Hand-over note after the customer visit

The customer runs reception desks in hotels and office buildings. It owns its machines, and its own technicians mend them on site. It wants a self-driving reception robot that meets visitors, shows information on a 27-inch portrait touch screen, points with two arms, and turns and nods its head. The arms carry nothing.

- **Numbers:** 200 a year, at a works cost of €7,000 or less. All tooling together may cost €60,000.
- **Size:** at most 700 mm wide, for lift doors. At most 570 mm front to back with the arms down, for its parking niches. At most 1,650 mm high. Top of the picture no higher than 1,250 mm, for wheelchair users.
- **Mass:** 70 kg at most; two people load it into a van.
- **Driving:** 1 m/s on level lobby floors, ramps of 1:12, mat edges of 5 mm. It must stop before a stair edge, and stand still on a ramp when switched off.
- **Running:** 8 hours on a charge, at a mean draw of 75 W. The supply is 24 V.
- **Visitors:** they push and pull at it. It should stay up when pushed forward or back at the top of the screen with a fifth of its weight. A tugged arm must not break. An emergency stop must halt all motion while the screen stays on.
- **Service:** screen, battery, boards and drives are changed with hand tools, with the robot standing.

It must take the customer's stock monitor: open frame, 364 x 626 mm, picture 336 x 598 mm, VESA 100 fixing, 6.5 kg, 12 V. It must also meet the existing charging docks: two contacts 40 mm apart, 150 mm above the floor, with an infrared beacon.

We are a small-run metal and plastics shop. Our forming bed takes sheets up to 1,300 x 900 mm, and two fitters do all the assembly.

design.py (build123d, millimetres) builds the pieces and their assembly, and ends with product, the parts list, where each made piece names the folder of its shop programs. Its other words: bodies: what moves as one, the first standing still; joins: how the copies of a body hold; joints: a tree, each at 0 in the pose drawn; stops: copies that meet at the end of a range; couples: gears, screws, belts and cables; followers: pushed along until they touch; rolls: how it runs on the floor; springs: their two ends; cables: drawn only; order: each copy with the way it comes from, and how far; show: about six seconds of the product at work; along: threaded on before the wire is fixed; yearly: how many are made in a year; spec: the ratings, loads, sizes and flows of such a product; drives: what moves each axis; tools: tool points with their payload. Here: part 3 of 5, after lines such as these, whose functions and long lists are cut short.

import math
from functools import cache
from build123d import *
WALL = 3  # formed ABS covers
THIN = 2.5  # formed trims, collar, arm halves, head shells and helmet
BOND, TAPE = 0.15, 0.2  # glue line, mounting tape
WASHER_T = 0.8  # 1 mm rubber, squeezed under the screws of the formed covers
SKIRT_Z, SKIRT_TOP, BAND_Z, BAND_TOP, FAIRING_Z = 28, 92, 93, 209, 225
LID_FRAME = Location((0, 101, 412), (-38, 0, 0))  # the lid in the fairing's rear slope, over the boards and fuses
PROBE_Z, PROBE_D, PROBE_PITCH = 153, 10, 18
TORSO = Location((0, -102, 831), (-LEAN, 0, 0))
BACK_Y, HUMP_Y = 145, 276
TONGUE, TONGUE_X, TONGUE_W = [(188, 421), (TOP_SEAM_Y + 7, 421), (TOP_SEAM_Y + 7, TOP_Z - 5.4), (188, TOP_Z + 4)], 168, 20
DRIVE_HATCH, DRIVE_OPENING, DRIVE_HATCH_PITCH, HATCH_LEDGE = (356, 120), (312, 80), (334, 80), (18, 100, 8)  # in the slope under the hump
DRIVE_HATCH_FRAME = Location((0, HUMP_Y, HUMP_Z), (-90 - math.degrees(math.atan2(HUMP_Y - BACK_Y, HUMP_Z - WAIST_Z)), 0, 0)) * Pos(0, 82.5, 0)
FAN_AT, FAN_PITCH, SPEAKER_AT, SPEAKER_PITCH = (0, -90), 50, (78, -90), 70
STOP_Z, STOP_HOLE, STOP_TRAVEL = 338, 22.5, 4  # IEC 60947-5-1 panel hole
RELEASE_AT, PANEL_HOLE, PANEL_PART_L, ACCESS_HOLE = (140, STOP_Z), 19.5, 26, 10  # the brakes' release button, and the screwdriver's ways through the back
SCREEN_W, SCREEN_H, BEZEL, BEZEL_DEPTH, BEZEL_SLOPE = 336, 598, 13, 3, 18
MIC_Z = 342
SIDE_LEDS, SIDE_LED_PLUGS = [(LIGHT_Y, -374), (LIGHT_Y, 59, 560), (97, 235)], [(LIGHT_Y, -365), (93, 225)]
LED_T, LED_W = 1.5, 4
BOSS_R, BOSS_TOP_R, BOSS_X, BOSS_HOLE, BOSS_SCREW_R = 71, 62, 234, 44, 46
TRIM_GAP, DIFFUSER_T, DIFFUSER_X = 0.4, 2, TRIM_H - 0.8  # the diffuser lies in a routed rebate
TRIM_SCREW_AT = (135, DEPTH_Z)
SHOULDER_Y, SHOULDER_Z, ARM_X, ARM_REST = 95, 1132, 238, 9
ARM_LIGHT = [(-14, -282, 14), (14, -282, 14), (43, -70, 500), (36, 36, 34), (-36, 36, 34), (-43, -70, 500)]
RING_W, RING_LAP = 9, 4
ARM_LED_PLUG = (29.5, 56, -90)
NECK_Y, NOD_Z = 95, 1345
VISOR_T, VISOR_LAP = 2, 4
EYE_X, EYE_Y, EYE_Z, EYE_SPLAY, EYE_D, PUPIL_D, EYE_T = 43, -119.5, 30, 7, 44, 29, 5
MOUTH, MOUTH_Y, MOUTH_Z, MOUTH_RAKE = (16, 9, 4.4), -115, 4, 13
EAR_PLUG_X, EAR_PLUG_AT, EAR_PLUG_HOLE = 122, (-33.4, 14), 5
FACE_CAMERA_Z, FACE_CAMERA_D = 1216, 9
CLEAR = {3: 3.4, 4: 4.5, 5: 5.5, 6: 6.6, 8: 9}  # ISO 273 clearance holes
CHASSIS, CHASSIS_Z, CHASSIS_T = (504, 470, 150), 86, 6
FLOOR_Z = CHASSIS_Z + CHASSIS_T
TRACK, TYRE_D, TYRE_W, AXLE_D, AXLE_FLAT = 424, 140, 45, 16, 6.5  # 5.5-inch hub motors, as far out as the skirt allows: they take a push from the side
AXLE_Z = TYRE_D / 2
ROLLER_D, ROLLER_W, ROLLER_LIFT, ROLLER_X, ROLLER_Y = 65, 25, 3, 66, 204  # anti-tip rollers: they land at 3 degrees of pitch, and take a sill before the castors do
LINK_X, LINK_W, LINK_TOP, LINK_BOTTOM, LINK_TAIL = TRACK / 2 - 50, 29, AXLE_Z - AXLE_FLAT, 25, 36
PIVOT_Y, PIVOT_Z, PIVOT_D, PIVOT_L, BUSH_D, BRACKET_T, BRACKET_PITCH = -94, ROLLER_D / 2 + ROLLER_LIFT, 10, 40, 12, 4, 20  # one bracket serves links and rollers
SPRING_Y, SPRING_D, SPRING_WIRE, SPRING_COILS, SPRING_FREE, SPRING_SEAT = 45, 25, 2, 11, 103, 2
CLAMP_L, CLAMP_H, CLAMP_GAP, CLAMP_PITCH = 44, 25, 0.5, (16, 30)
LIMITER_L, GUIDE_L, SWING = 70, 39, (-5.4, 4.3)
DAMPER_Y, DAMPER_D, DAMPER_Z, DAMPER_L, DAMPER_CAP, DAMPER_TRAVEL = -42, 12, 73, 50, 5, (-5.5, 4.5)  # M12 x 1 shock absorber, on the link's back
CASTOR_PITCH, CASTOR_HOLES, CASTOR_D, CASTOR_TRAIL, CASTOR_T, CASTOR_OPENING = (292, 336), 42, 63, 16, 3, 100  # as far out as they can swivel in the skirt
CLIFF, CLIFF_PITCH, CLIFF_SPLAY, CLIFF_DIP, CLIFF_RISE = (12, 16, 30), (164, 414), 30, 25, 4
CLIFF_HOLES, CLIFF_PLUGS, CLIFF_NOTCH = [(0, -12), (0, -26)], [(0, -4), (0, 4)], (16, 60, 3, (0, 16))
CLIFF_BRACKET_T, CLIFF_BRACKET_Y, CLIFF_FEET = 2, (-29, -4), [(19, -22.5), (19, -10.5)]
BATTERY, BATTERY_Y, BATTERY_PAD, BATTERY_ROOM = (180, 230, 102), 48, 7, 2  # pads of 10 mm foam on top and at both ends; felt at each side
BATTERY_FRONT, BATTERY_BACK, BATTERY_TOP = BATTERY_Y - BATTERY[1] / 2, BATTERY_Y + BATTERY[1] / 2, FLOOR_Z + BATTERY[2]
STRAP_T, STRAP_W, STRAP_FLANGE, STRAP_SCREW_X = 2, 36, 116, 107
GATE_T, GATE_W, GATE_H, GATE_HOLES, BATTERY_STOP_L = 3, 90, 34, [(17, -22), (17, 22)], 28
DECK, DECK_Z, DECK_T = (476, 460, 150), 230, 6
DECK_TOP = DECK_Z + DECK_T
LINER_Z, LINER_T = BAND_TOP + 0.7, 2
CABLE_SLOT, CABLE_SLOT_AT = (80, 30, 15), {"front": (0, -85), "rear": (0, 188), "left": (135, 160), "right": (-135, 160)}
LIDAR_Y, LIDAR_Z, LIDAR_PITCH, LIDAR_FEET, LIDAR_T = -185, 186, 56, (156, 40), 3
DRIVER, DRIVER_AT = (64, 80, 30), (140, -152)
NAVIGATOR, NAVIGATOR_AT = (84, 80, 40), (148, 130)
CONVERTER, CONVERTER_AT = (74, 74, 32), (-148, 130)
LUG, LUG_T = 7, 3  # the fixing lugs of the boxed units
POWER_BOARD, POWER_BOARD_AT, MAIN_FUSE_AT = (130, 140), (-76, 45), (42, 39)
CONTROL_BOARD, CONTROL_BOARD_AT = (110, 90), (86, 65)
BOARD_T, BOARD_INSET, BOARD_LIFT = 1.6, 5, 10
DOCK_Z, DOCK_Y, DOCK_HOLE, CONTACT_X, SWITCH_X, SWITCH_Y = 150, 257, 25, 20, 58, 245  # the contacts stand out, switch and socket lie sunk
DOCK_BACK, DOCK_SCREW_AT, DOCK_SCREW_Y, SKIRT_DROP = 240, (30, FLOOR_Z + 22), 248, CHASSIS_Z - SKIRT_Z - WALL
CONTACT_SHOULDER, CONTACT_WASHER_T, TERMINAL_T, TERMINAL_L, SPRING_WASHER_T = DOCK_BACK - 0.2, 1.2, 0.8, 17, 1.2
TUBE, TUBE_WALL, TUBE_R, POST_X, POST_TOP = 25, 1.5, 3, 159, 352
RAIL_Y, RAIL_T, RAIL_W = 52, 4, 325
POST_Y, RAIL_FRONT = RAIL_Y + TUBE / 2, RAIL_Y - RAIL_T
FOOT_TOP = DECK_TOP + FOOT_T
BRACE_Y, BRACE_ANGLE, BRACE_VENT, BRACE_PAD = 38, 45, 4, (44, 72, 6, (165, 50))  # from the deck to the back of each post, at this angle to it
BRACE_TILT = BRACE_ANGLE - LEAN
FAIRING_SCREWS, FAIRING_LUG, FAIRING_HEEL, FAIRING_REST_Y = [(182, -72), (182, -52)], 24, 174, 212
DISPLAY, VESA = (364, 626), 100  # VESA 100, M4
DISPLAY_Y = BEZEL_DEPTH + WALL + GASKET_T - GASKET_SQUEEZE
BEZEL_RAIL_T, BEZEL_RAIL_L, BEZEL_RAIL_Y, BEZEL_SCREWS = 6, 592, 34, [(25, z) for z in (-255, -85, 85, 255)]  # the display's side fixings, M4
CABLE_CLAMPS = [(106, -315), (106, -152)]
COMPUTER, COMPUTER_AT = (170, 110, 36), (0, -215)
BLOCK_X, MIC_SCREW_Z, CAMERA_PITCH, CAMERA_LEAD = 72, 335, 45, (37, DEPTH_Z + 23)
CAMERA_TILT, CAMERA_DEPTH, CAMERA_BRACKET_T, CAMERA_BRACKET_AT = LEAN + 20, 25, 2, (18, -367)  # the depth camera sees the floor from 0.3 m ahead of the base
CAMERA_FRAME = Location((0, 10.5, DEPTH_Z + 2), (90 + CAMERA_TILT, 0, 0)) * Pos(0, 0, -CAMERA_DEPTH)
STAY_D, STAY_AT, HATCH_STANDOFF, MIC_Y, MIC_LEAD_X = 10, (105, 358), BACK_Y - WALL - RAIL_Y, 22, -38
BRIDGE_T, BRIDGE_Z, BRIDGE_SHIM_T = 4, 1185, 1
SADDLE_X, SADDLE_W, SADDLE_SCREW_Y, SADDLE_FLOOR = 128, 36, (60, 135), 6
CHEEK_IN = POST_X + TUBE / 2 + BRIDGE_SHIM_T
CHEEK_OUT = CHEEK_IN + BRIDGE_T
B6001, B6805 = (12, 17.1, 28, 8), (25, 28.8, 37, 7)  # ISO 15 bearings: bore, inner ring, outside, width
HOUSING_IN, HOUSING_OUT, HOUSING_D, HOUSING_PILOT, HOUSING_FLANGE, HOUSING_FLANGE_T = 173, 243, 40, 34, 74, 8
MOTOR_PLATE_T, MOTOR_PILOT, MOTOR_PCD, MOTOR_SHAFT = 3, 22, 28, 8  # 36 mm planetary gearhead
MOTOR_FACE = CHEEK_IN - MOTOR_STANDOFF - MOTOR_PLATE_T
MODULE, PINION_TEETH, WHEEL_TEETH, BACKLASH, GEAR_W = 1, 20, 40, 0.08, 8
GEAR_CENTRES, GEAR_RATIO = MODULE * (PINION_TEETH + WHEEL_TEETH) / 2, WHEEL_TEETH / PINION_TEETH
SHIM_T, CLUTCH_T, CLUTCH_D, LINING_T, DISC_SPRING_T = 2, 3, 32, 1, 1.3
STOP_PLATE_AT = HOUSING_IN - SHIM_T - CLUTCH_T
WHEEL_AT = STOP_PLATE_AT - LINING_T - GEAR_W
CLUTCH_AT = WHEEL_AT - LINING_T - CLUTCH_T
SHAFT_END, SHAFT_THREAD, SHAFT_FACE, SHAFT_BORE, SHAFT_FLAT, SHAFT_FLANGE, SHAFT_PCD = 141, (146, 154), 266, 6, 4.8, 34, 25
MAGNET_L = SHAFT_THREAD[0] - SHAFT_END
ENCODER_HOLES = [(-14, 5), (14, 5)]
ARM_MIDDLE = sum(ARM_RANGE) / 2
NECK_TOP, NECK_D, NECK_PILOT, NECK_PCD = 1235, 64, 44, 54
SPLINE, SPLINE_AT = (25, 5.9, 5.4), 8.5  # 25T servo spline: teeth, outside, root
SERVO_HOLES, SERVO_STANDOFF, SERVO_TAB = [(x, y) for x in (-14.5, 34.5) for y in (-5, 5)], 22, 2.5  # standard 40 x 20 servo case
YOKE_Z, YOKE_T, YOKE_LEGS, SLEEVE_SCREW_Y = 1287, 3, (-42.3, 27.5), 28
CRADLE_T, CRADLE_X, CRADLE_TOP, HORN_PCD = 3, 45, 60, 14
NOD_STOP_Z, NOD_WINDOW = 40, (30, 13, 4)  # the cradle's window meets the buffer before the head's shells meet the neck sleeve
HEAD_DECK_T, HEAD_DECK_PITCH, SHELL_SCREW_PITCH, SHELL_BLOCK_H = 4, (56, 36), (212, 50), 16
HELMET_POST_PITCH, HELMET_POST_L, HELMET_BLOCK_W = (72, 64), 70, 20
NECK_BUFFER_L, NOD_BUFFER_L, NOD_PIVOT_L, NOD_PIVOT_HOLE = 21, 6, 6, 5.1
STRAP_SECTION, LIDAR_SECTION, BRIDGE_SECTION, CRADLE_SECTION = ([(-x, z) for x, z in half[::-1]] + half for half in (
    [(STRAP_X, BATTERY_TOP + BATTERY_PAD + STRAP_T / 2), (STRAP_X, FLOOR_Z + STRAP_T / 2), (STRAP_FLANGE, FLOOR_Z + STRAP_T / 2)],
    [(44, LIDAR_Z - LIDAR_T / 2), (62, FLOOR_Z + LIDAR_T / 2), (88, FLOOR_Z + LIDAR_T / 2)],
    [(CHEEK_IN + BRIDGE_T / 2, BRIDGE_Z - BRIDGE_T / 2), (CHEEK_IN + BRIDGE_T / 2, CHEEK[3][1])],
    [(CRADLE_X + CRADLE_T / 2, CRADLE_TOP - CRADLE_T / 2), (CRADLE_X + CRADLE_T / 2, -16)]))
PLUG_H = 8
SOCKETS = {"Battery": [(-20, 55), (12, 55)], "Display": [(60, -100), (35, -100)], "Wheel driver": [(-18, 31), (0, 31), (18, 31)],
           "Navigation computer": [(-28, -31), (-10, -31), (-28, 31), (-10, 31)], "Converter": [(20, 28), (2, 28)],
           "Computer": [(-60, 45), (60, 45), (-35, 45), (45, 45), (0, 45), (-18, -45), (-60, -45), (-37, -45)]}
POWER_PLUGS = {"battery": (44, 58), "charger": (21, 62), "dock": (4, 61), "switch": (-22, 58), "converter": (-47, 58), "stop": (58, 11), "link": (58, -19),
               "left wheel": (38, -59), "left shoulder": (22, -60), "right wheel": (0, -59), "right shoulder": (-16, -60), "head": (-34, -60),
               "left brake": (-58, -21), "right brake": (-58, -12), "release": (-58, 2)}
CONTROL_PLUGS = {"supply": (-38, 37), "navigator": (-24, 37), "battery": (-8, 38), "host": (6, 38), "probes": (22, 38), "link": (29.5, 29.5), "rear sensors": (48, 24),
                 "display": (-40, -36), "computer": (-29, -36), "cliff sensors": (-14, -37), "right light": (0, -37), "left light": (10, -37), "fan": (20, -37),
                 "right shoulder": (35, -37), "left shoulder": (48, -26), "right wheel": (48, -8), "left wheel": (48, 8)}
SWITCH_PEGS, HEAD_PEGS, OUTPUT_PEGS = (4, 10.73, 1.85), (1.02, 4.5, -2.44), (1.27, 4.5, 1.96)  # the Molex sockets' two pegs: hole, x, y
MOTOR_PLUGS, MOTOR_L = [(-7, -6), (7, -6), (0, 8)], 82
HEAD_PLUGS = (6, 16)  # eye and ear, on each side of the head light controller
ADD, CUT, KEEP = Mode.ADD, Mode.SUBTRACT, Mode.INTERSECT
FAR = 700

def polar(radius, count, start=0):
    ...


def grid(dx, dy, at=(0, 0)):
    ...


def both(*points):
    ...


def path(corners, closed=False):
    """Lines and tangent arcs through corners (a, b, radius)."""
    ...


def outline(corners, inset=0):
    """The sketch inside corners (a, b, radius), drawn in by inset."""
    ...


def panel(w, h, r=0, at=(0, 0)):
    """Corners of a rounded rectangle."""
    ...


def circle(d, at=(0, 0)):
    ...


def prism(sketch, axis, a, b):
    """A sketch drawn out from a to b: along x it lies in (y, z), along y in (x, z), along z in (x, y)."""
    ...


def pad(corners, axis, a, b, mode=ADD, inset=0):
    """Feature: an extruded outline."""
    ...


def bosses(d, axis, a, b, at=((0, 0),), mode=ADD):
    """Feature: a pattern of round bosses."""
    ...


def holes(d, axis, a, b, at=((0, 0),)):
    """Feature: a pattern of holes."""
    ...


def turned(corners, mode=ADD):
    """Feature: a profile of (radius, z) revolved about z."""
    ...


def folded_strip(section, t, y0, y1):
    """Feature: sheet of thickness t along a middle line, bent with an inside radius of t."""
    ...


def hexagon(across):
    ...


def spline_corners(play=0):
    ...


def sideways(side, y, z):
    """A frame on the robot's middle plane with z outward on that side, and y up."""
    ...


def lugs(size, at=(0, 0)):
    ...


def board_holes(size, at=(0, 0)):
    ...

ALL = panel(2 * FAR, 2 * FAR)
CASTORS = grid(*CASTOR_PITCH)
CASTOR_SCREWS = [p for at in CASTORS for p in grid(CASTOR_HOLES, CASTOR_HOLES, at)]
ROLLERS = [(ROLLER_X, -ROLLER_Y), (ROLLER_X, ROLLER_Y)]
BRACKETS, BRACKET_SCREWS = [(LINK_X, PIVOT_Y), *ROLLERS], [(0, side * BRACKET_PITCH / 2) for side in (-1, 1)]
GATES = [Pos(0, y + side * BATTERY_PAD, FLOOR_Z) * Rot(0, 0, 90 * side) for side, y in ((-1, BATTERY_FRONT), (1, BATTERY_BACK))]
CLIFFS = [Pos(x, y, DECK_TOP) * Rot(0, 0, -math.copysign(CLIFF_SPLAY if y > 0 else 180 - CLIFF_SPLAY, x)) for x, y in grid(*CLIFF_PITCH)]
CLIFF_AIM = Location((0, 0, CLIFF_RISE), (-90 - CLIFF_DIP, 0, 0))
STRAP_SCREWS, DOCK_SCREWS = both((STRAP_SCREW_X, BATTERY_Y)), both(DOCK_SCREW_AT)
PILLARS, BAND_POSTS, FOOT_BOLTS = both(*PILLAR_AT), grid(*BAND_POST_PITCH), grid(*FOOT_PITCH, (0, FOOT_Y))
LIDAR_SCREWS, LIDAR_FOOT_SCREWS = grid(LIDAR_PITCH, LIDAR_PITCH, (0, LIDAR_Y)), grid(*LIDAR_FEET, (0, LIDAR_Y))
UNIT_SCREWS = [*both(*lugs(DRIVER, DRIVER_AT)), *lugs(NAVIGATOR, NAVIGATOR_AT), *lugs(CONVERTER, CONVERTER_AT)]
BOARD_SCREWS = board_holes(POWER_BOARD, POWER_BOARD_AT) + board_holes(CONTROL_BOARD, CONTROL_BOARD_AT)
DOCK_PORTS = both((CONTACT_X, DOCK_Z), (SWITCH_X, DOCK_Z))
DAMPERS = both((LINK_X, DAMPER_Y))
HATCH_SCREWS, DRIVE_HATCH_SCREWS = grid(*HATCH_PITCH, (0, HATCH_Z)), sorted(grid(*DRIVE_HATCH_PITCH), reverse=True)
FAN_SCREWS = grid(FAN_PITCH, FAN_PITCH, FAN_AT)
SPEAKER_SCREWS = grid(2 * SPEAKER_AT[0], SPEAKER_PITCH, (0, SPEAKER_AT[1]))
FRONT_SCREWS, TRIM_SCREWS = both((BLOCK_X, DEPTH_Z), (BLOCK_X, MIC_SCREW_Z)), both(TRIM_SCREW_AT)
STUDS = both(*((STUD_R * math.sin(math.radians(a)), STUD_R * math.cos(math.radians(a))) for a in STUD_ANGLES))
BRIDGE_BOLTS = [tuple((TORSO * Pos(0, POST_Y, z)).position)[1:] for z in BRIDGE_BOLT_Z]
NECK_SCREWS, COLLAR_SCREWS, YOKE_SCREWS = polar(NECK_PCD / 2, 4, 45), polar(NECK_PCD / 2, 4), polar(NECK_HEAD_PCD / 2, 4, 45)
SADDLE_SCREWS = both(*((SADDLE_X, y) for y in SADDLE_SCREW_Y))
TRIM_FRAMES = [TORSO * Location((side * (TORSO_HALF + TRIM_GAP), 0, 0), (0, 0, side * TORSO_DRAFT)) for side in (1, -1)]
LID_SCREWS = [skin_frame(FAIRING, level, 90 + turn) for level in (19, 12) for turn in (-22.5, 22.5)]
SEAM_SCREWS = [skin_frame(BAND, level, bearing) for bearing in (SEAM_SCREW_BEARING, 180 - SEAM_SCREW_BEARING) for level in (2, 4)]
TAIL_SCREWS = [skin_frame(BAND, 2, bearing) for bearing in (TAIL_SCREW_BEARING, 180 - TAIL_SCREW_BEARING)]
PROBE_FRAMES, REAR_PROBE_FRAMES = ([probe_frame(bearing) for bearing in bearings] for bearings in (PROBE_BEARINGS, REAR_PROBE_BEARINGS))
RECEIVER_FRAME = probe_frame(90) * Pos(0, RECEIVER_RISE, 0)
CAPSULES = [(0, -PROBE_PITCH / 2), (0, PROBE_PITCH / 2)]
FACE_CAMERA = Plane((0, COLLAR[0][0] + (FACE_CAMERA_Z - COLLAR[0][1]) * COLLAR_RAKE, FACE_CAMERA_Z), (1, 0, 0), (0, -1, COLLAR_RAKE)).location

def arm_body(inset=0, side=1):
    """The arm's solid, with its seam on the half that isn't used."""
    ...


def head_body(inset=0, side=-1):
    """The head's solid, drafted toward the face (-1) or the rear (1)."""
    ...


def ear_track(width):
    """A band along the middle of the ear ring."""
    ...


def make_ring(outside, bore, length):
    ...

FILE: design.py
def make_head_cradle():
    top = (CRADLE_TOP - CRADLE_T, CRADLE_TOP)
    with BuildPart() as part:
        folded_strip(CRADLE_SECTION, CRADLE_T, -28, 28)
        pad([(-14, -16, 10), (14, -16, 10), (28, 38), (28, CRADLE_TOP), (-28, CRADLE_TOP), (-28, 38)], "x", -FAR, FAR, KEEP)
        holes(3, "z", *top, grid(*HEAD_DECK_PITCH))
        holes(CLEAR[3], "x", 0, FAR, polar(HORN_PCD / 2, 4))
        holes(8, "x", -FAR, 0)
        pad(panel(*NOD_WINDOW, (0, NOD_STOP_Z - 0.5)), "x", -FAR, 0, CUT)
    return part.part


def make_head_deck():
    t = HEAD_DECK_T
    with BuildPart() as part:
        with BuildSketch():
            RectangleRounded(SHELL_SCREW_PITCH[0] + 26, SHELL_SCREW_PITCH[1] + 26, 12)
            with Locations(*both((74, 0))):
                RectangleRounded(40, 46, 10, mode=CUT)
        extrude(amount=t)
        holes(CLEAR[3], "z", 0, t, grid(*HEAD_DECK_PITCH))
        holes(4, "z", 0, t, grid(*HELMET_POST_PITCH))
        holes(3, "z", 0, t, grid(*SHELL_SCREW_PITCH))
    return part.part


CAP_HEADS = {3: (5.5, 2.5), 4: (7, 3), 5: (8.5, 4), 6: (10, 5)}  # ISO 4762: head, key
BUTTON_HEADS = {3: (5.7, 2), 4: (7.6, 2.5), 5: (9.5, 3), 8: (14, 5)}  # ISO 7380: head, key


def make_cap_screw(d, length):
    head, key = CAP_HEADS[d]
    with BuildPart() as part:
        turned([(0, -length), (0.38 * d, -length), (d / 2, 0.12 * d - length), (d / 2, 0), (head / 2, 0), (head / 2, 0.9 * d), (0.45 * head, d), (0, d)])
        pad(hexagon(key), "z", 0.45 * d, d, CUT)
    return part.part


def make_button_screw(d, length):
    head, key = BUTTON_HEADS[d]
    with BuildPart() as part:
        turned([(0, -length), (0.38 * d, -length), (d / 2, 0.12 * d - length), (d / 2, 0), (head / 2, 0), (head / 2, 0.1 * d), (0.45 * head, 0.22 * d), (0.22 * head, 0.55 * d), (0, 0.55 * d)])
        pad(hexagon(key), "z", 0.2 * d, d, CUT)
    return part.part


def make_tapping_screw(length):
    with BuildPart() as part:
        turned([(0, -length), (0.3, -length), (1.45, 2.3 - length), (1.45, 0), (2.75, 0), (2.75, 1.4), (1.8, 2.4), (0, 2.4)])
        pad(panel(2.8, 0.7), "z", 1.1, 3, CUT)
        pad(panel(0.7, 2.8), "z", 1.1, 3, CUT)
    return part.part


def make_set_screw(d, length):
    with BuildPart() as part:
        turned([(0, -length), (0.38 * d, -length), (d / 2, 0.12 * d - length), (d / 2, 0), (0, 0)])
        pad(hexagon(d / 2), "z", -d / 2, 0, CUT)
    return part.part


def make_shoulder_screw(d, length, thread, thread_length):
    """ISO 7379."""
    with BuildPart() as part:
        bosses(round(1.6 * d), "z", 0, 0.7 * d)
        bosses(d - 0.04, "z", -length, 0)
        bosses(thread, "z", -length - thread_length, -length)
        pad(hexagon(d / 2), "z", 0.3 * d, d, CUT)
    return part.part


def make_nut(d, across, height, collar=0):
    with BuildPart() as part:
        pad(hexagon(across), "z", 0, height)
        if collar:
            bosses(0.9 * across, "z", height, height + collar)
        holes(d, "z", 0, FAR)
    return part.part


def make_standoff(d, length, stud):
    """Hexagon spacer: the stud points to -z, and the far end is tapped."""
    with BuildPart() as part:
        pad(hexagon({3: 5.5, 4: 7, 5: 8}[d]), "z", 0, length)
        bosses(d, "z", -stud, 0)
        holes(d, "z", length - 2.5 * d, length)
    return part.part


def make_bush(bore, length, flange):
    """Flanged bush or grommet: the flange stands on z = 0."""
    with BuildPart() as part:
        bosses(bore + 2, "z", -length, 0)
        bosses(flange, "z", 0, 1)
        holes(bore + 0.02, "z", -length, 1)
    return part.part


def make_slot_grommet():
    with BuildPart() as part:
        pad(panel(*CABLE_SLOT), "z", -DECK_T, 0)
        pad(panel(*CABLE_SLOT), "z", 0, 1, inset=-3)
        pad(panel(*CABLE_SLOT), "z", -DECK_T, 1, CUT, 1.5)
    return part.part


def make_cable_clamp():
    with BuildPart() as part:
        pad(panel(36, 9, 1, (0, 4.5)), "y", -10, 10)
        pad(panel(32, 6.8, 0, (0, 4.4)), "y", -10, 10, CUT)
    return part.part


def make_disc_spring():
    """DIN 2093 B 25, as pressed."""
    inside, outside, t = 6.1, 12.5, 0.9
    with BuildPart() as part:
        turned([(inside, DISC_SPRING_T - t), (outside - 1, 0), (outside, 0), (outside, t), (inside + 1, DISC_SPRING_T), (inside, DISC_SPRING_T)])
    return part.part


def make_inner_ring(bearing):
    return make_ring(bearing[1], bearing[0], bearing[3])


def make_outer_ring(bearing):
    return make_ring(bearing[2], bearing[1] + 0.1, bearing[3])


def make_insert():
    with BuildPart() as part:
        bosses(5, "z", -6, 0)
        holes(4, "z", -6, 0)
    return part.part


def make_hub_stator():
    inner = LINK_X - LINK_W / 2 - 3 - TRACK / 2
    with BuildPart() as part:
        bosses(AXLE_D, "z", inner, 17)
        bosses(96, "z", -12, 12)
        pad(panel(20, 4, 0, (0, -AXLE_FLAT - 2)), "z", inner, -TYRE_W / 2 - 6, CUT)
    return part.part


def make_hub_wheel():
    r, w = TYRE_D / 2, TYRE_W / 2
    with BuildPart() as part:
        turned([(AXLE_D / 2 + 0.05, 2 - w), (54, 2 - w), (56, -w), (r, -w, 9), (r, w, 9), (56, w), (54, w - 2), (0, w - 2), (0, 17.2),
                (AXLE_D / 2 + 0.05, 17.2), (AXLE_D / 2 + 0.05, 12.2), (48.5, 12.2), (48.5, -12.2), (AXLE_D / 2 + 0.05, -12.2)])
    return part.part


def make_castor_plate():
    with BuildPart() as part:
        pad(panel(CASTOR_HOLES + 14, CASTOR_HOLES + 14, 6), "z", CHASSIS_Z - CASTOR_T, CHASSIS_Z)
        turned([(0, 84), (20, 84), (20, 79), (6, 79), (6, 73.8), (9, 73.8), (9, 71), (0, 71)])
        holes(CLEAR[5], "z", 0, FAR, grid(CASTOR_HOLES, CASTOR_HOLES))
    return part.part


def make_castor_fork():
    axle = (CASTOR_TRAIL, CASTOR_D / 2)
    with BuildPart() as part:
        pad([(-11, 75), (11, 75), (CASTOR_TRAIL + 12, 22, 8), (CASTOR_TRAIL - 6, 22, 8)], "x", -14, 14)
        pad(ALL, "x", -11.2, 11.2, CUT)
        bosses(38, "z", 73.9, 78.9)
        holes(12.1, "z", 60, FAR)
        bosses(8, "x", -15, 15, [axle])
    return part.part


def make_castor_wheel():
    with BuildPart() as part:
        turned([(4.05, -11), (CASTOR_D / 2, -11, 6), (CASTOR_D / 2, 11, 6), (4.05, 11)])
    return part.part


def make_roller():
    bore, hub, w = PIVOT_D / 2 + 0.1, PIVOT_L / 2 - BRACKET_T - 0.5, ROLLER_W / 2
    with BuildPart() as part:
        turned([(bore, -hub), (10, -hub), (10, -w), (ROLLER_D / 2, -w, 4), (ROLLER_D / 2, w, 4), (10, w), (10, hub), (bore, hub)])
    return part.part


PISTON_Z, PISTON_T = DAMPER_Z + 15, 3


def make_damper_body():
    with BuildPart() as part:
        bosses(DAMPER_D, "z", DAMPER_Z, DAMPER_Z + DAMPER_L)
        pad(hexagon(8), "z", DAMPER_Z + DAMPER_L, DAMPER_Z + DAMPER_L + 4)
        holes(3.6, "z", 0, PISTON_Z)
        holes(8.1, "z", PISTON_Z + DAMPER_TRAVEL[0], PISTON_Z + PISTON_T + DAMPER_TRAVEL[1])
    return part.part


def make_damper_plunger():
    cap = LINK_TOP + DAMPER_CAP
    with BuildPart() as part:
        turned([(0, LINK_TOP), (4, LINK_TOP, 3), (4, cap), (1.75, cap), (1.75, PISTON_Z), (4, PISTON_Z), (4, PISTON_Z + PISTON_T), (0, PISTON_Z + PISTON_T)])
    return part.part


BARREL_Z = 2.4


def make_ring_terminal():
    """Its barrel points along -y."""
    with BuildPart() as part:
        bosses(10, "z", 0, TERMINAL_T)
        pad(panel(4, 12, 0, (0, -6)), "z", 0, TERMINAL_T)
        bosses(4.4, "y", -TERMINAL_L, -9, [(0, BARREL_Z)])
        holes(5.3, "z", 0, TERMINAL_T)
    return part.part


def make_battery():
    with BuildPart() as part:
        pad(panel(BATTERY[0], BATTERY[2], 5, (0, BATTERY[2] / 2)), "y", -BATTERY[1] / 2, BATTERY[1] / 2)
        for at in SOCKETS["Battery"]:
            pad(panel(16, 9, 2, at), "y", 0, BATTERY[1] / 2 + PLUG_H)
    return part.part


def make_battery_pad(t):
    with BuildPart() as part:
        pad(panel(GATE_W - 10, 25), "z", 0, t)
    return part.part


def sockets(spots, z):
    """Feature: keyed plugs in their sockets, standing on z."""
    for x, y in spots:
        pad([(x - 6, y - 4), (x + 6, y - 4), (x + 6, y + 2), (x + 4, y + 4), (x - 6, y + 4)], "z", z, z + PLUG_H)


def make_boxed_unit(size, spots):
    """A ribbed case with two fixing lugs, and its plugs on top."""
    w, length, h = size
    with BuildPart() as part:
        pad(panel(w, length, 3), "z", 0, h)
        pad(panel(24, length + 4 * LUG, 4), "z", 0, LUG_T)
        holes(CLEAR[4], "z", 0, LUG_T, lugs(size))
        with Locations((0, 0, h)), GridLocations(10, 0, w // 10 - 1, 1):
            Box(5, length - 44, 10, mode=CUT)
        sockets(spots, h)
    return part.part


def make_board(size):
    with BuildPart() as part:
        pad(panel(*size, 3), "z", 0, BOARD_T)
        holes(3.2, "z", 0, BOARD_T, board_holes(size))
    return part.part

def peg_holes(pegs, at):
    """Feature: the holes for a socket's pegs."""
    d, x, y = pegs
    holes(d, "z", 0, BOARD_T, [(at[0] + side * x, at[1] + y) for side in (-1, 1)])


def make_power_board():
    with BuildPart() as part:
        add(make_board(POWER_BOARD))
        holes(2.4, "z", 0, BOARD_T, [MAIN_FUSE_AT])
        peg_holes(SWITCH_PEGS, POWER_PLUGS["switch"])
        peg_holes(HEAD_PEGS, POWER_PLUGS["head"])
    return part.part


def make_control_board():
    with BuildPart() as part:
        add(make_board(CONTROL_BOARD))
        for name in ("display", "computer", "navigator"):
            peg_holes(OUTPUT_PEGS, CONTROL_PLUGS[name])
    return part.part


def make_lidar():
    with BuildPart() as part:
        pad(panel(70, 70, 8), "z", 0, 21)
        turned([(0, 21), (31, 21), (30, 41, 3), (0, 41)])
        holes(3, "z", 0, 7, grid(LIDAR_PITCH, LIDAR_PITCH))
        pad(panel(12, 8, 1, (0, 9)), "y", 35, 35 + PLUG_H)
    return part.part


def make_probe():
    """Sender and receiver on one small case, which is bonded behind the band; the bus comes in at one plug and goes on from the other."""
    with BuildPart() as part:
        pad(panel(14, PROBE_PITCH + 16, 3), "z", -WALL - 10, -WALL - 0.4)
        bosses(PROBE_D - 0.2, "z", -WALL - 1, 0.3, CAPSULES)
        for at in CAPSULES:
            pad(panel(9, 6, 1, at), "z", -WALL - 15, -WALL - 10)
    return part.part


def make_dock_receiver():
    with BuildPart() as part:
        pad(panel(26, 14, 3), "z", -WALL - 10, -WALL - 0.7)
        bosses(PROBE_D - 0.2, "z", -WALL - 1, 0.3)
        for at in both((7, 0)):
            pad(panel(9, 6, 1, at), "z", -WALL - 15, -WALL - 10)
    return part.part


def make_cliff_sensor():
    """Looks along z, and is screwed on by its side."""
    w, h, length = CLIFF
    with BuildPart() as part:
        pad(panel(w, h, 1.5), "z", -length, 0)
        holes(3, "x", -w, w, CLIFF_HOLES)
        holes(4, "z", -1, 0, both((2.5, 0)))
        for at in CLIFF_PLUGS:
            pad(panel(9, 6, 1, at), "z", -length - PLUG_H, -length)
    return part.part


def make_display():
    """Open-frame touch monitor, in the torso's frame."""
    with BuildPart() as part:
        pad(panel(*DISPLAY, 4), "y", DISPLAY_Y, RAIL_FRONT - 4)
        pad(panel(SCREEN_W, SCREEN_H, 7), "y", BEZEL_DEPTH + 0.5, DISPLAY_Y)
        pad(panel(VESA + 24, VESA + 24, 8), "y", DISPLAY_Y, RAIL_FRONT)
        for at in SOCKETS["Display"]:
            pad(panel(14, 8, 1, at), "y", DISPLAY_Y, RAIL_Y + PLUG_H)
        holes(4, "y", RAIL_FRONT - 10, RAIL_Y, grid(VESA, VESA))
        for side in (1, -1):
            holes(4, "x", side * (DISPLAY[0] / 2 - 9), side * FAR, BEZEL_SCREWS)
    return part.part


def make_depth_camera():
    with BuildPart() as part:
        pad(panel(90, 25, 10), "z", 0, CAMERA_DEPTH)
        holes(9, "z", CAMERA_DEPTH - 1, CAMERA_DEPTH, [(-28, 0), (0, 0), (28, 0)])
        holes(3, "z", 0, 7, both((CAMERA_PITCH / 2, 0)))
        pad(panel(11, 7, 3, (CAMERA_LEAD[0], 0)), "z", -PLUG_H, 0)
    return part.part


def make_face_camera():
    with BuildPart() as part:
        pad(panel(30, 12, 1), "z", -THIN - 8, -THIN - 0.1)
        bosses(FACE_CAMERA_D - 0.2, "z", -THIN - 1, 0)
        pad(panel(9, 6, 1), "z", -THIN - 8 - PLUG_H, -THIN - 8)
    return part.part


def make_microphone_bar():
    with BuildPart() as part:
        pad(panel(121, 12, 1), "z", -4, 0)
        holes(2, "z", -1, 0, both((16, 0), (48, 0)))
        pad(panel(9, 6, 1, (MIC_LEAD_X, 0)), "z", -4 - PLUG_H, -4)
    return part.part


def make_fan():
    with BuildPart() as part:
        pad(panel(60, 60, 4), "z", 0, 15)
        holes(57, "z", 0, 15)
        bosses(26, "z", 1, 15)
        with Locations((0, 0, 14)), PolarLocations(21, 4):
            Box(18, 3, 2)
        with Locations((0, 0, 7)), PolarLocations(19, 7):
            Box(15, 12, 1, rotation=(35, 0, 0))
        holes(4, "z", 0, 15, grid(FAN_PITCH, FAN_PITCH))
        pad(panel(8, 6, 1, (-16, 8)), "y", -30 - PLUG_H, -30)
    return part.part


def make_loudspeaker():
    with BuildPart() as part:
        pad(panel(56, SPEAKER_PITCH + 12, 6), "z", 0, 26)
        turned([(0, 0), (23, 0), (8, 7), (0, 5)], CUT)
        holes(4, "z", 0, 10, [(0, -SPEAKER_PITCH / 2), (0, SPEAKER_PITCH / 2)])
        pad(panel(9, 6, 1, (0, 10)), "y", -SPEAKER_PITCH / 2 - 6 - PLUG_H, -SPEAKER_PITCH / 2 - 6)
    return part.part


def make_stop_button_body():
    with BuildPart() as part:
        turned([(0, -38), (10, -38), (10, -16), (11, -16), (11, 0), (20, 0), (20, 2), (14, 6), (5.1, 6), (5.1, 0), (7.1, 0), (7.1, -6 - STOP_TRAVEL), (0, -6 - STOP_TRAVEL)])
        sockets([(0, 0)], -38 - PLUG_H)
    return part.part


def make_stop_button():
    with BuildPart() as part:
        turned([(0, -6), (7, -6), (7, 0), (5, 0), (5, 11), (18, 11), (18, 19, 4), (0, 22)])
    return part.part


def make_panel_part(rocker):
    """A round switch, or the charger socket: a bezel and an M19 barrel."""
    with BuildPart() as part:
        turned([(0, -PANEL_PART_L), (8, -PANEL_PART_L), (8, -18), (9.5, -18), (9.5, 0), (11.5, 0), (10.5, 2), (0, 2)])
        if rocker:
            bosses(14, "z", 2, 4)
        else:
            holes(14, "z", -8, 2)
            bosses(2.5, "z", -8, 0, both((3, 0)))
    return part.part


def make_side_led_strip():
    with BuildPart() as part:
        extrude(Face(path(SIDE_LEDS).offset_2d(LED_W / 2)), LED_T, dir=(0, 0, 1))
    return part.part


def make_side_led_plug():
    with BuildPart() as part:
        pad(panel(9, LED_W, 1), "z", 0, PLUG_H)
    return part.part


def make_arm_led_strip():
    """Taped all round the back of the light ring; its slim plug passes the shoulder shaft."""
    x, y, z = ARM_LED_PLUG
    with BuildPart() as part:
        add(arm_body(THIN + BOND) & prism(outline(ARM_LIGHT, RING_LAP + 0.5) - outline(ARM_LIGHT, RING_W + 0.5), "y", 35, 90))
        add(Pos(0, -LED_T, 0) * arm_body(THIN + BOND), mode=CUT)
        pad(panel(6, 10, 1, (x, z - 13)), "y", y - 3, 90)
        add(arm_body(THIN + BOND), mode=KEEP)
        bosses(4.5, "z", z - PLUG_H, z, [(x, y)])
    return part.part


def make_gearmotor():
    with BuildPart() as part:
        turned([(0, -MOTOR_L), (16, -MOTOR_L), (16, -70), (17.5, -70), (17.5, -34), (18, -34), (18, 0), (MOTOR_PILOT / 2, 0), (MOTOR_PILOT / 2, 2), (4.05, 2), (4.05, -12), (0, -12)])
        holes(3, "z", -7, 0, polar(MOTOR_PCD / 2, 4, 45))
        for at in MOTOR_PLUGS:
            pad(panel(9, 7, 1, at), "z", -MOTOR_L - 5, -MOTOR_L)
    return part.part


def make_gearmotor_shaft():
    with BuildPart() as part:
        bosses(MOTOR_SHAFT - 0.02, "z", -11.9, 24)
        pad(panel(2, 10, 0, (MOTOR_SHAFT / 2, 0)), "z", 6, 24, CUT)
    return part.part


def make_encoder_magnet():
    with BuildPart() as part:
        add(make_ring(18, 10.03, MAGNET_L))
        holes(3, "y", -FAR, 0, [(0, MAGNET_L / 2)])
    return part.part


def make_encoder_board():
    with BuildPart() as part:
        pad(panel(36, 22, 3, (0, 1)), "z", 0, 2.5)
        holes(8, "z", 0, 3)
        holes(CLEAR[3], "z", 0, 3, ENCODER_HOLES)
        pad(panel(10, 6, 0, (0, 14)), "z", 0, 5)
    return part.part


def make_servo():
    """The tops of the fixing tabs lie on z = 0, and the output on the z axis."""
    with BuildPart() as part:
        pad(panel(40, 20, 1.5, (10, 0)), "z", -30, 8)
        pad(panel(55, 19, 2, (10, 0)), "z", -SERVO_TAB, 0)
        holes(CLEAR[3], "z", -5, 0, SERVO_HOLES)
        holes(6, "z", 0, 8)
        sockets([(0, 0), (20, 0)], -30 - PLUG_H)
    return part.part


def make_servo_output(horn=False):
    with BuildPart() as part:
        bosses(SPLINE[1], "z", 0.1, SPLINE_AT)
        pad(spline_corners(0.03), "z", SPLINE_AT, 12)
        if horn:
            bosses(20, "z", 9, 13.5)
            holes(3, "z", 9, 13.5, polar(HORN_PCD / 2, 4))
        else:
            holes(3, "z", 6, 12)
    return part.part


def make_eye_display():
    """A round screen for the pupil, on a board with a ring of lamps."""
    with BuildPart() as part:
        bosses(EYE_D - 1, "z", -3, 0)
        bosses(PUPIL_D - 2 * BOND, "z", 0, EYE_T - 0.3)
        pad(panel(12, 6, 1), "z", -3 - PLUG_H, -3)
    return part.part


MOUTH_BACK = 10


def make_mouth_light():
    """A lens that fills the visor's opening, on a case that is taped behind it."""
    with BuildPart() as part:
        pad(panel(24, 15, 2), "y", -MOUTH_BACK, MOUTH_BACK)
        with Locations(Rot(MOUTH_RAKE, 0, 0)):
            pad(ALL, "y", -FAR, 0, CUT)
        pad(panel(*MOUTH), "y", -MOUTH_BACK, MOUTH_BACK, inset=BOND)
        with Locations(Rot(MOUTH_RAKE, 0, 0)):
            pad(ALL, "y", -FAR, -VISOR_T - 0.5, CUT)
        pad(panel(7, 5, 1), "y", MOUTH_BACK, MOUTH_BACK + PLUG_H)
    return part.part


def make_ear_led_strip():
    """Taped into the ear ring's groove; its plug reaches through the shell."""
    with BuildPart() as part:
        add(ear_track(4) & head_body(BOND - 1.8))
        add(head_body(-0.5), mode=CUT)
        split(bisect_by=Plane.XZ)
        mirror(about=Plane.XZ)
        add(prism(circle(3.5, EAR_PLUG_AT), "x", EAR_PLUG_X, 160) & head_body(-1))
    return part.part


def make_head_hub():
    with BuildPart() as part:
        pad(panel(44, 24, 2), "z", 0, 8)
        sockets(both((14, 0)), 8)
        for at in both(*((x, 4) for x in HEAD_PLUGS)):
            pad(panel(7, 5, 1, at), "y", 0, 12 + PLUG_H)
    return part.part


# ======== Places: of a pair, the left one (+x) comes first
SIDES = (1, -1)
HOME = Location()
WAYS = {"+z": Rot(0, 0, 0), "-z": Rot(180, 0, 0), "+x": Rot(0, 90, 0), "-x": Rot(0, -90, 0), "+y": Rot(-90, 0, 0), "-y": Rot(90, 0, 0)}
SHOULDERS = [sideways(side, SHOULDER_Y, SHOULDER_Z) for side in SIDES]
SHAFTS = [frame * Rot(0, 0, -side * ARM_REST) for side, frame in zip(SIDES, SHOULDERS)]
SPINDLES = [frame * Rot(0, 0, 45 + side * ARM_MIDDLE) for side, frame in zip(SIDES, SHOULDERS)]
PINIONS = [frame * Pos(0, -GEAR_CENTRES, 0) * Rot(0, 0, side * ARM_REST * GEAR_RATIO - 90 - side * 180 / PINION_TEETH) for side, frame in zip(SIDES, SHOULDERS)]
ARMS = [frame * Plane((0, 0, ARM_X), (-1, 0, 0), (0, 1, 0)).location for frame in SHAFTS]
LINKS = [Pos(side * LINK_X, 0, 0) for side in SIDES]
FORKS = [Pos(side * x, y, 0) for side in SIDES for x, y in BRACKETS]
PIVOTS = [sideways(side, y, PIVOT_Z) * Pos(0, 0, x) for side in SIDES for x, y in BRACKETS]
NECK, NOD = Pos(0, NECK_Y, 0), Pos(0, NECK_Y, NOD_Z)
EARS = [NOD, NOD * Rot(0, 0, 180)]
EYES = [NOD * Pos(side * EYE_X, EYE_Y, EYE_Z) * Rot(0, 0, side * EYE_SPLAY) * Pos(side * 0.25, EYE_T, 0) * WAYS["-y"] for side in SIDES]
BRIDGE_UNDER = BRIDGE_Z - BRIDGE_T
TURN_SERVO_AT = NECK * Pos(0, GEAR_CENTRES, BRIDGE_UNDER - SERVO_STANDOFF)
NOD_SERVO_AT = NOD * Pos(YOKE_LEGS[1] + YOKE_T / 2 + SERVO_TAB, 0, 0) * WAYS["+x"]
PIVOT_LEG = YOKE_LEGS[0] - YOKE_T / 2
NOD_LINING_T = CRADLE_X + PIVOT_LEG  # fills the gap between yoke and cradle, round the bush's flange
NOD_SPRING_T = NOD_PIVOT_L - CRADLE_T - NOD_LINING_T


def on(way, level, spots=((0, 0),), frames=(HOME,)):
    """Places whose z points that way, at a level along it, in each of the frames."""
    def point(a, b):
        return {"x": (level, a, b), "y": (a, level, b), "z": (a, b, level)}[way[1]]
    return [frame * Pos(*point(*spot)) * WAYS[way] for frame in frames for spot in spots]


def on_trims(x, thickness):
    """Places of a flat piece that lies in both trims, from x outward."""
    return [frame * Plane.YZ.offset(level).location for frame, level in zip(TRIM_FRAMES, (x, -x - thickness))]


def on_display_sides(off):
    """Places that point outward, so far off the fixings in the display's sides."""
    return [place for side, way in zip(SIDES, ("+x", "-x")) for place in on(way, side * (DISPLAY[0] / 2 + off), BEZEL_SCREWS, [TORSO])]


PLACES = {
    **dict.fromkeys(["Battery strap", "Lidar bracket", "Dock block", "Skirt", "Sensor band", "Rear band cover", "Left band lap", "Right band lap", "Fairing",
                     "Left fairing bracket", "Right fairing bracket", "Front fairing rest", "Rear fairing rest", "Shoulder bridge", "Collar"], [HOME]),
    **dict.fromkeys(["Front shell", "Back shell", "Camera block", "Microphone block", "Display"], [TORSO]),
    **dict.fromkeys(["Swing link", "Axle clamp"], LINKS),
    **dict.fromkeys(["Damper body", "Damper plunger"], on("+z", 0, DAMPERS)),
    **dict.fromkeys(["Hub stator", "Hub wheel"], on("+z", TRACK / 2, frames=[sideways(side, 0, AXLE_Z) for side in SIDES])),
    **dict.fromkeys(["Castor plate", "Castor fork"], on("+z", 0, CASTORS)),
    **dict.fromkeys(["Arm outer shell", "Arm inner shell", "Arm light ring", "Arm LED strip", "Arm inlay", "Upper arm block", "Lower arm block"], ARMS),
    **dict.fromkeys(["Neck housing", "Neck shaft"], [NECK]),
    **dict.fromkeys(["Yoke", "Head cradle", "Face shell", "Rear head shell", "Visor", "Helmet", "Helmet block", "Crown"], [NOD]),
    **dict.fromkeys(["Ear ring", "Ear LED strip", "Ear cap", "Left shell block", "Right shell block"], EARS),
    **dict.fromkeys(["Eye ring", "Eye display"], EYES),
    **dict.fromkeys(["Nod servo", "Nod servo horn"], [NOD_SERVO_AT]),
    # running gear
    "Chassis": on("+z", CHASSIS_Z),
    "Castor wheel": [Pos(x, y + CASTOR_TRAIL, CASTOR_D / 2) * WAYS["+x"] for x, y in CASTORS],
    "Castor screw": on("-z", CHASSIS_Z - CASTOR_T, CASTOR_SCREWS),
    "Pivot bracket": FORKS,
    "Bracket washer": on("-z", CHASSIS_Z - BRACKET_T, BRACKET_SCREWS, FORKS),
    "Bracket screw": on("-z", CHASSIS_Z - BRACKET_T - 1, BRACKET_SCREWS, FORKS),
    "Link bush": [place for link in LINKS for way, x in (("+x", LINK_W / 2), ("-x", -LINK_W / 2)) for place in on(way, x, [(PIVOT_Y, PIVOT_Z)], [link])],
    "Anti-tip roller": [Pos(side * x, y, PIVOT_Z) * WAYS["+x"] for side in SIDES for x, y in ROLLERS],
    "Pivot bolt": on("+z", PIVOT_L / 2, frames=PIVOTS),
    "Pivot nut": on("-z", -PIVOT_L / 2, frames=PIVOTS),
    "Clamp screw": on("+z", LINK_TOP + CLAMP_GAP + CLAMP_H, grid(*CLAMP_PITCH), LINKS),
    "Spring guide": on("+z", LINK_TAIL, [(0, SPRING_Y)], LINKS),
    "Wheel spring": on("+z", LINK_TAIL + SPRING_SEAT, [(0, SPRING_Y)], LINKS),
    "Droop limiter": on("+z", LINK_TAIL + LIMITER_L, [(0, SPRING_Y)], LINKS),
    "Damper nut": on("+z", FLOOR_Z, DAMPERS),
    # base
    "Cliff bracket": CLIFFS,
    "Cliff sensor": [frame * CLIFF_AIM for frame in CLIFFS],
    "Cliff sensor screw": on("+x", CLIFF[0] / 2 + CLIFF_BRACKET_T, CLIFF_HOLES, [frame * CLIFF_AIM for frame in CLIFFS]),
    "Cliff screw": on("+z", CLIFF_BRACKET_T, CLIFF_FEET, CLIFFS),
    "Battery": on("+z", FLOOR_Z, [(0, BATTERY_Y)]),
    "Battery pad": on("+z", BATTERY_TOP, [(0, BATTERY_Y)]) + [place for way, y in (("-y", BATTERY_FRONT), ("+y", BATTERY_BACK)) for place in on(way, y, [(0, FLOOR_Z + 20)])],
    "Battery guide": on("+x", BATTERY[0] / 2, [(BATTERY_Y, FLOOR_Z + 52)]) + on("-x", -BATTERY[0] / 2, [(BATTERY_Y, FLOOR_Z + 52)]),
    "Strap screw": on("+z", FLOOR_Z + STRAP_T, STRAP_SCREWS),
    "Battery stop": GATES[:1],
    "Battery gate": GATES[1:],
    "Gate screw": on("+z", GATE_T, GATE_HOLES, GATES),
    "Wheel driver": on("+z", FLOOR_Z, both(DRIVER_AT)),
    "Navigation computer": on("+z", FLOOR_Z, [NAVIGATOR_AT]),
    "Converter": on("+z", FLOOR_Z, [CONVERTER_AT]),
    "Unit screw": on("+z", FLOOR_Z + LUG_T, UNIT_SCREWS) + on("+y", RAIL_Y + LUG_T, lugs(COMPUTER, COMPUTER_AT), [TORSO]),
    "Lidar scanner": on("+z", LIDAR_Z, [(0, LIDAR_Y)]),
    "Lidar screw": on("-z", LIDAR_Z - LIDAR_T, LIDAR_SCREWS),
    "Lidar foot screw": on("+z", FLOOR_Z + LIDAR_T, LIDAR_FOOT_SCREWS),
    "Pillar": on("+z", FLOOR_Z, PILLARS),
    "Pillar screw": on("-z", CHASSIS_Z, PILLARS) + on("+z", DECK_TOP, PILLARS[:4]),
    "Band post": on("+z", FLOOR_Z, BAND_POSTS),
    "Skirt standoff": on("-z", CHASSIS_Z, BAND_POSTS),
    "Skirt screw": on("-z", SKIRT_Z, BAND_POSTS),
    "Slot liner": on("+z", LINER_Z),
    "Band screw": on("+z", LINER_Z + LINER_T, BAND_POSTS),
    "Seam insert": on("+z", -WALL - 0.4, frames=SEAM_SCREWS),
    "Dock insert": on("+z", -WALL - 0.4, frames=TAIL_SCREWS),
    "Seam washer": SEAM_SCREWS + TAIL_SCREWS,
    "Seam screw": on("+z", WASHER_T, frames=SEAM_SCREWS + TAIL_SCREWS),
    "Ultrasonic probe": PROBE_FRAMES + REAR_PROBE_FRAMES,
    "Dock receiver": [RECEIVER_FRAME],
    "Dock screw": on("+y", DOCK_SCREW_Y, DOCK_SCREWS),
    "Charging contact": on("+y", DOCK_Y, DOCK_PORTS[:2]),
    "Contact washer": on("-y", CONTACT_SHOULDER, DOCK_PORTS[:2]),
    "Ring terminal": on("-y", CONTACT_SHOULDER - CONTACT_WASHER_T, DOCK_PORTS[:2]),
    "Contact spring washer": on("-y", CONTACT_SHOULDER - CONTACT_WASHER_T - TERMINAL_T, DOCK_PORTS[:2]),
    "Contact nut": on("-y", CONTACT_SHOULDER - CONTACT_WASHER_T - TERMINAL_T - SPRING_WASHER_T, DOCK_PORTS[:2]),
    "Main switch": on("+y", SWITCH_Y, DOCK_PORTS[3:]),
    "Charger socket": on("+y", SWITCH_Y, DOCK_PORTS[2:3]),
    "Panel nut": on("-y", DOCK_BACK, DOCK_PORTS[2:]) + on("-y", HUMP_Y - WALL, [RELEASE_AT], [TORSO]),
    "Deck": on("+z", DECK_Z),
    "Board standoff": on("+z", DECK_TOP, BOARD_SCREWS),
    "Power board": on("+z", DECK_TOP + BOARD_LIFT, [POWER_BOARD_AT]),
    "Control board": on("+z", DECK_TOP + BOARD_LIFT, [CONTROL_BOARD_AT]),
    "Board screw": on("+z", DECK_TOP + BOARD_LIFT + BOARD_T, BOARD_SCREWS),
    "Fairing washer": on("+z", FOOT_TOP + FAIRING_LUG, both(*FAIRING_SCREWS)),
    "Fairing screw": on("+z", FOOT_TOP + FAIRING_LUG + 1, both(*FAIRING_SCREWS)),
    **dict.fromkeys(["Board lid", "Upper lid ledge", "Lower lid ledge"], [LID_FRAME]),
    "Lid insert": on("+z", -WALL - 0.4, frames=LID_SCREWS),
    "Lid washer": LID_SCREWS,
    "Lid screw": on("+z", WASHER_T, frames=LID_SCREWS),
    "Slot grommet": on("-z", DECK_Z, CABLE_SLOT_AT.values()) + on("+z", FOOT_TOP, [CABLE_SLOT_AT["front"]]),
    # torso
    "Cable clamp": on("+y", RAIL_Y, both(*CABLE_CLAMPS), [TORSO]),
    "Frame foot": on("+z", DECK_TOP),
    "Foot bolt": on("-z", DECK_Z, FOOT_BOLTS),
    "Foot nut": on("+z", FOOT_TOP, FOOT_BOLTS),
    "Frame post": on("+z", 0, both((POST_X, POST_Y)), [TORSO]),
    "Frame brace": [Pos(side * POST_X, BRACE_Y, FOOT_TOP) * Rot(BRACE_TILT, 0, 0) for side in SIDES],
    "Brace pad": [Pos(0, 0, DECK_TOP), Pos(0, 0, FOOT_TOP) * Rot(0, 180, 0)],
    "Brace screw": on("+z", FOOT_TOP, PILLARS[4:]),
    "Post sleeve": on("-x", POST_X + TUBE / 2, BRIDGE_BOLTS) + on("+x", -POST_X - TUBE / 2, BRIDGE_BOLTS),
    "Rail grommet": on("+y", RAIL_Y, [(MIC_LEAD_X, MIC_Z), CAMERA_LEAD], [TORSO]),
    "Equipment plate": on("-y", RAIL_Y, frames=[TORSO]),
    "Upper rail": on("-y", RAIL_Y, frames=[TORSO]),
    "Display screw": on("+y", RAIL_Y, grid(VESA, VESA), [TORSO]),
    "Screen gasket": on("-y", DISPLAY_Y, frames=[TORSO]),
    "Bezel rail": [TORSO * Plane.YZ.offset(x).location for x in (DISPLAY[0] / 2, -DISPLAY[0] / 2 - BEZEL_RAIL_T)],
    "Bezel washer": on_display_sides(BEZEL_RAIL_T),
    "Bezel screw": on_display_sides(BEZEL_RAIL_T + WASHER_T),
    "Shell tongue": on("+z", 0, both((TONGUE_X, 0)), [TORSO]),
    "Computer": [place * Rot(0, 0, 180) for place in on("+y", RAIL_Y, [COMPUTER_AT], [TORSO])],
    "Camera bracket": [TORSO * Rot(0, 0, 90)],
    "Camera bracket screw": on("-y", RAIL_FRONT - CAMERA_BRACKET_T, both(CAMERA_BRACKET_AT), [TORSO]),
    "Depth camera": [TORSO * CAMERA_FRAME],
    "Camera screw": on("-z", -CAMERA_BRACKET_T, both((CAMERA_PITCH / 2, 0)), [TORSO * CAMERA_FRAME]),
    "Depth window": on("-y", WALL, frames=[TORSO]),
    "Microphone bar": on("-y", MIC_Y, [(0, MIC_Z)], [TORSO]),
    "Insert": on("+y", RAIL_FRONT, FRONT_SCREWS, [TORSO]),
    "Front screw": on("+y", RAIL_Y, FRONT_SCREWS, [TORSO]),
    "Back stay": on("+y", RAIL_Y, both(STAY_AT), [TORSO]),
    "Stay screw": on("-y", RAIL_FRONT, both(STAY_AT), [TORSO]),
    "Hatch standoff": on("+y", RAIL_Y, HATCH_SCREWS, [TORSO]),
    "Hatch": on("-y", BACK_Y + WALL, frames=[TORSO]),
    "Cover screw": on("+y", HUMP_Y, both(STAY_AT), [TORSO]) + on("+y", BACK_Y + WALL, HATCH_SCREWS, [TORSO]),
    "Hatch ledge": on("+z", -WALL - BOND, both((DRIVE_HATCH_PITCH[0] / 2, 0)), [TORSO * DRIVE_HATCH_FRAME]),
    "Hatch insert": on("+z", -WALL - BOND, DRIVE_HATCH_SCREWS, [TORSO * DRIVE_HATCH_FRAME]),
    "Drive hatch": [TORSO * DRIVE_HATCH_FRAME],
    "Drive hatch screw": on("+z", WALL, DRIVE_HATCH_SCREWS, [TORSO * DRIVE_HATCH_FRAME]),
    "Fan": on("-y", BACK_Y, [FAN_AT], [TORSO]),
    "Loudspeaker": on("-y", BACK_Y, both(SPEAKER_AT), [TORSO]),
    "Fitting screw": on("+y", BACK_Y + WALL, FAN_SCREWS + SPEAKER_SCREWS, [TORSO]),
    "Stop button body": on("+y", HUMP_Y, [(0, STOP_Z)], [TORSO]),
    "Stop button": on("+y", HUMP_Y, [(0, STOP_Z)], [TORSO]),
    "Stop button nut": on("-y", HUMP_Y - WALL, [(0, STOP_Z)], [TORSO]),
    "Brake release button": on("+y", HUMP_Y, [RELEASE_AT], [TORSO]),
    "Left trim": TRIM_FRAMES[:1],
    "Right trim": TRIM_FRAMES[1:],
    "Trim block": [TORSO * Pos(0, 0, TRIM_SCREW_AT[1]) * Rot(0, turn, 0) for turn in (0, 180)],
    "Trim insert": on("+y", RAIL_FRONT, TRIM_SCREWS, [TORSO]),
    "Trim screw": on("+y", RAIL_Y, TRIM_SCREWS, [TORSO]),
    "Side diffuser": on_trims(DIFFUSER_X + BOND, DIFFUSER_T),
    "Side LED strip": on_trims(DIFFUSER_X + BOND - LED_T, LED_T),
    "Side LED plug": [place for side, way, frame in zip(SIDES, ("-x", "+x"), TRIM_FRAMES) for place in on(way, side * (DIFFUSER_X + BOND - LED_T), SIDE_LED_PLUGS, [frame])],
    "Boss standoff": on("+z", CHEEK_OUT, both((BOSS_SCREW_R, 0)), SHOULDERS),
    "Boss washer": on("+z", BOSS_X, both((BOSS_SCREW_R, 0)), SHOULDERS),
    "Boss screw": on("+z", BOSS_X + WASHER_T, both((BOSS_SCREW_R, 0)), SHOULDERS),
    "Bridge bolt": on("+x", CHEEK_OUT, BRIDGE_BOLTS) + on("-x", -CHEEK_OUT, BRIDGE_BOLTS),
    "Bridge nut": on("-x", POST_X - TUBE / 2, BRIDGE_BOLTS) + on("+x", TUBE / 2 - POST_X, BRIDGE_BOLTS),
    "Bridge shim": [TORSO * Plane.YZ.offset(x).location for x in (CHEEK_IN - BRIDGE_SHIM_T, -CHEEK_IN)],
    "Saddle": on("+z", 0, both((SADDLE_X, 0))),
    "Saddle screw": on("+z", BRIDGE_Z + SADDLE_FLOOR, SADDLE_SCREWS),
    "Face camera": [FACE_CAMERA],
    "Collar washer": on("+z", NECK_TOP + THIN, COLLAR_SCREWS, [NECK]),
    "Collar screw": on("+z", NECK_TOP + THIN + WASHER_T, COLLAR_SCREWS, [NECK]),
    # shoulders and arms
    "Shoulder housing": SHOULDERS,
    "Shoulder shaft": SPINDLES,
    **dict.fromkeys(["Shoulder bearing inner", "Shoulder bearing outer"], [frame * Pos(0, 0, z) for frame in SHOULDERS for z in (HOUSING_IN, HOUSING_OUT - B6001[3])]),
    "Shoulder spacer": on("+z", HOUSING_IN + B6001[3], frames=SHAFTS),
    "Shoulder shim": on("+z", HOUSING_IN - SHIM_T, frames=SHAFTS),
    "Stop plate": on("+z", STOP_PLATE_AT, frames=SPINDLES),
    "Friction lining": [frame * Pos(0, 0, z) for frame in SHAFTS for z in (WHEEL_AT + GEAR_W, WHEEL_AT - LINING_T)],
    "Shoulder wheel": on("+z", WHEEL_AT, frames=SHAFTS),
    "Clutch plate": on("+z", CLUTCH_AT, frames=SPINDLES),
    "Disc spring": [frame * Pos(0, 0, CLUTCH_AT - DISC_SPRING_T) * WAYS[way] for frame in SHAFTS for way in ("+z", "-z")],
    "Clutch nut": on("-z", CLUTCH_AT - 2 * DISC_SPRING_T, frames=SHAFTS),
    "Encoder magnet": on("+z", SHAFT_END, frames=SPINDLES),
    "Magnet set screw": on("-y", -SHAFT_FLAT - 4, [(0, SHAFT_END + MAGNET_L / 2)], SPINDLES),
    "Motor standoff": on("-z", CHEEK_IN, STUDS, SHOULDERS),
    "Shoulder buffer": on("-z", CHEEK_IN, STUDS[:2], SHOULDERS),

    "Motor plate": on("+z", MOTOR_FACE, frames=SHOULDERS),
    "Shoulder grommet": on("-z", MOTOR_FACE, frames=SHOULDERS),
    "Motor plate screw": on("-z", MOTOR_FACE, STUDS, SHOULDERS),
    "Shoulder encoder": on("+z", MOTOR_FACE + MOTOR_PLATE_T, frames=SHOULDERS),
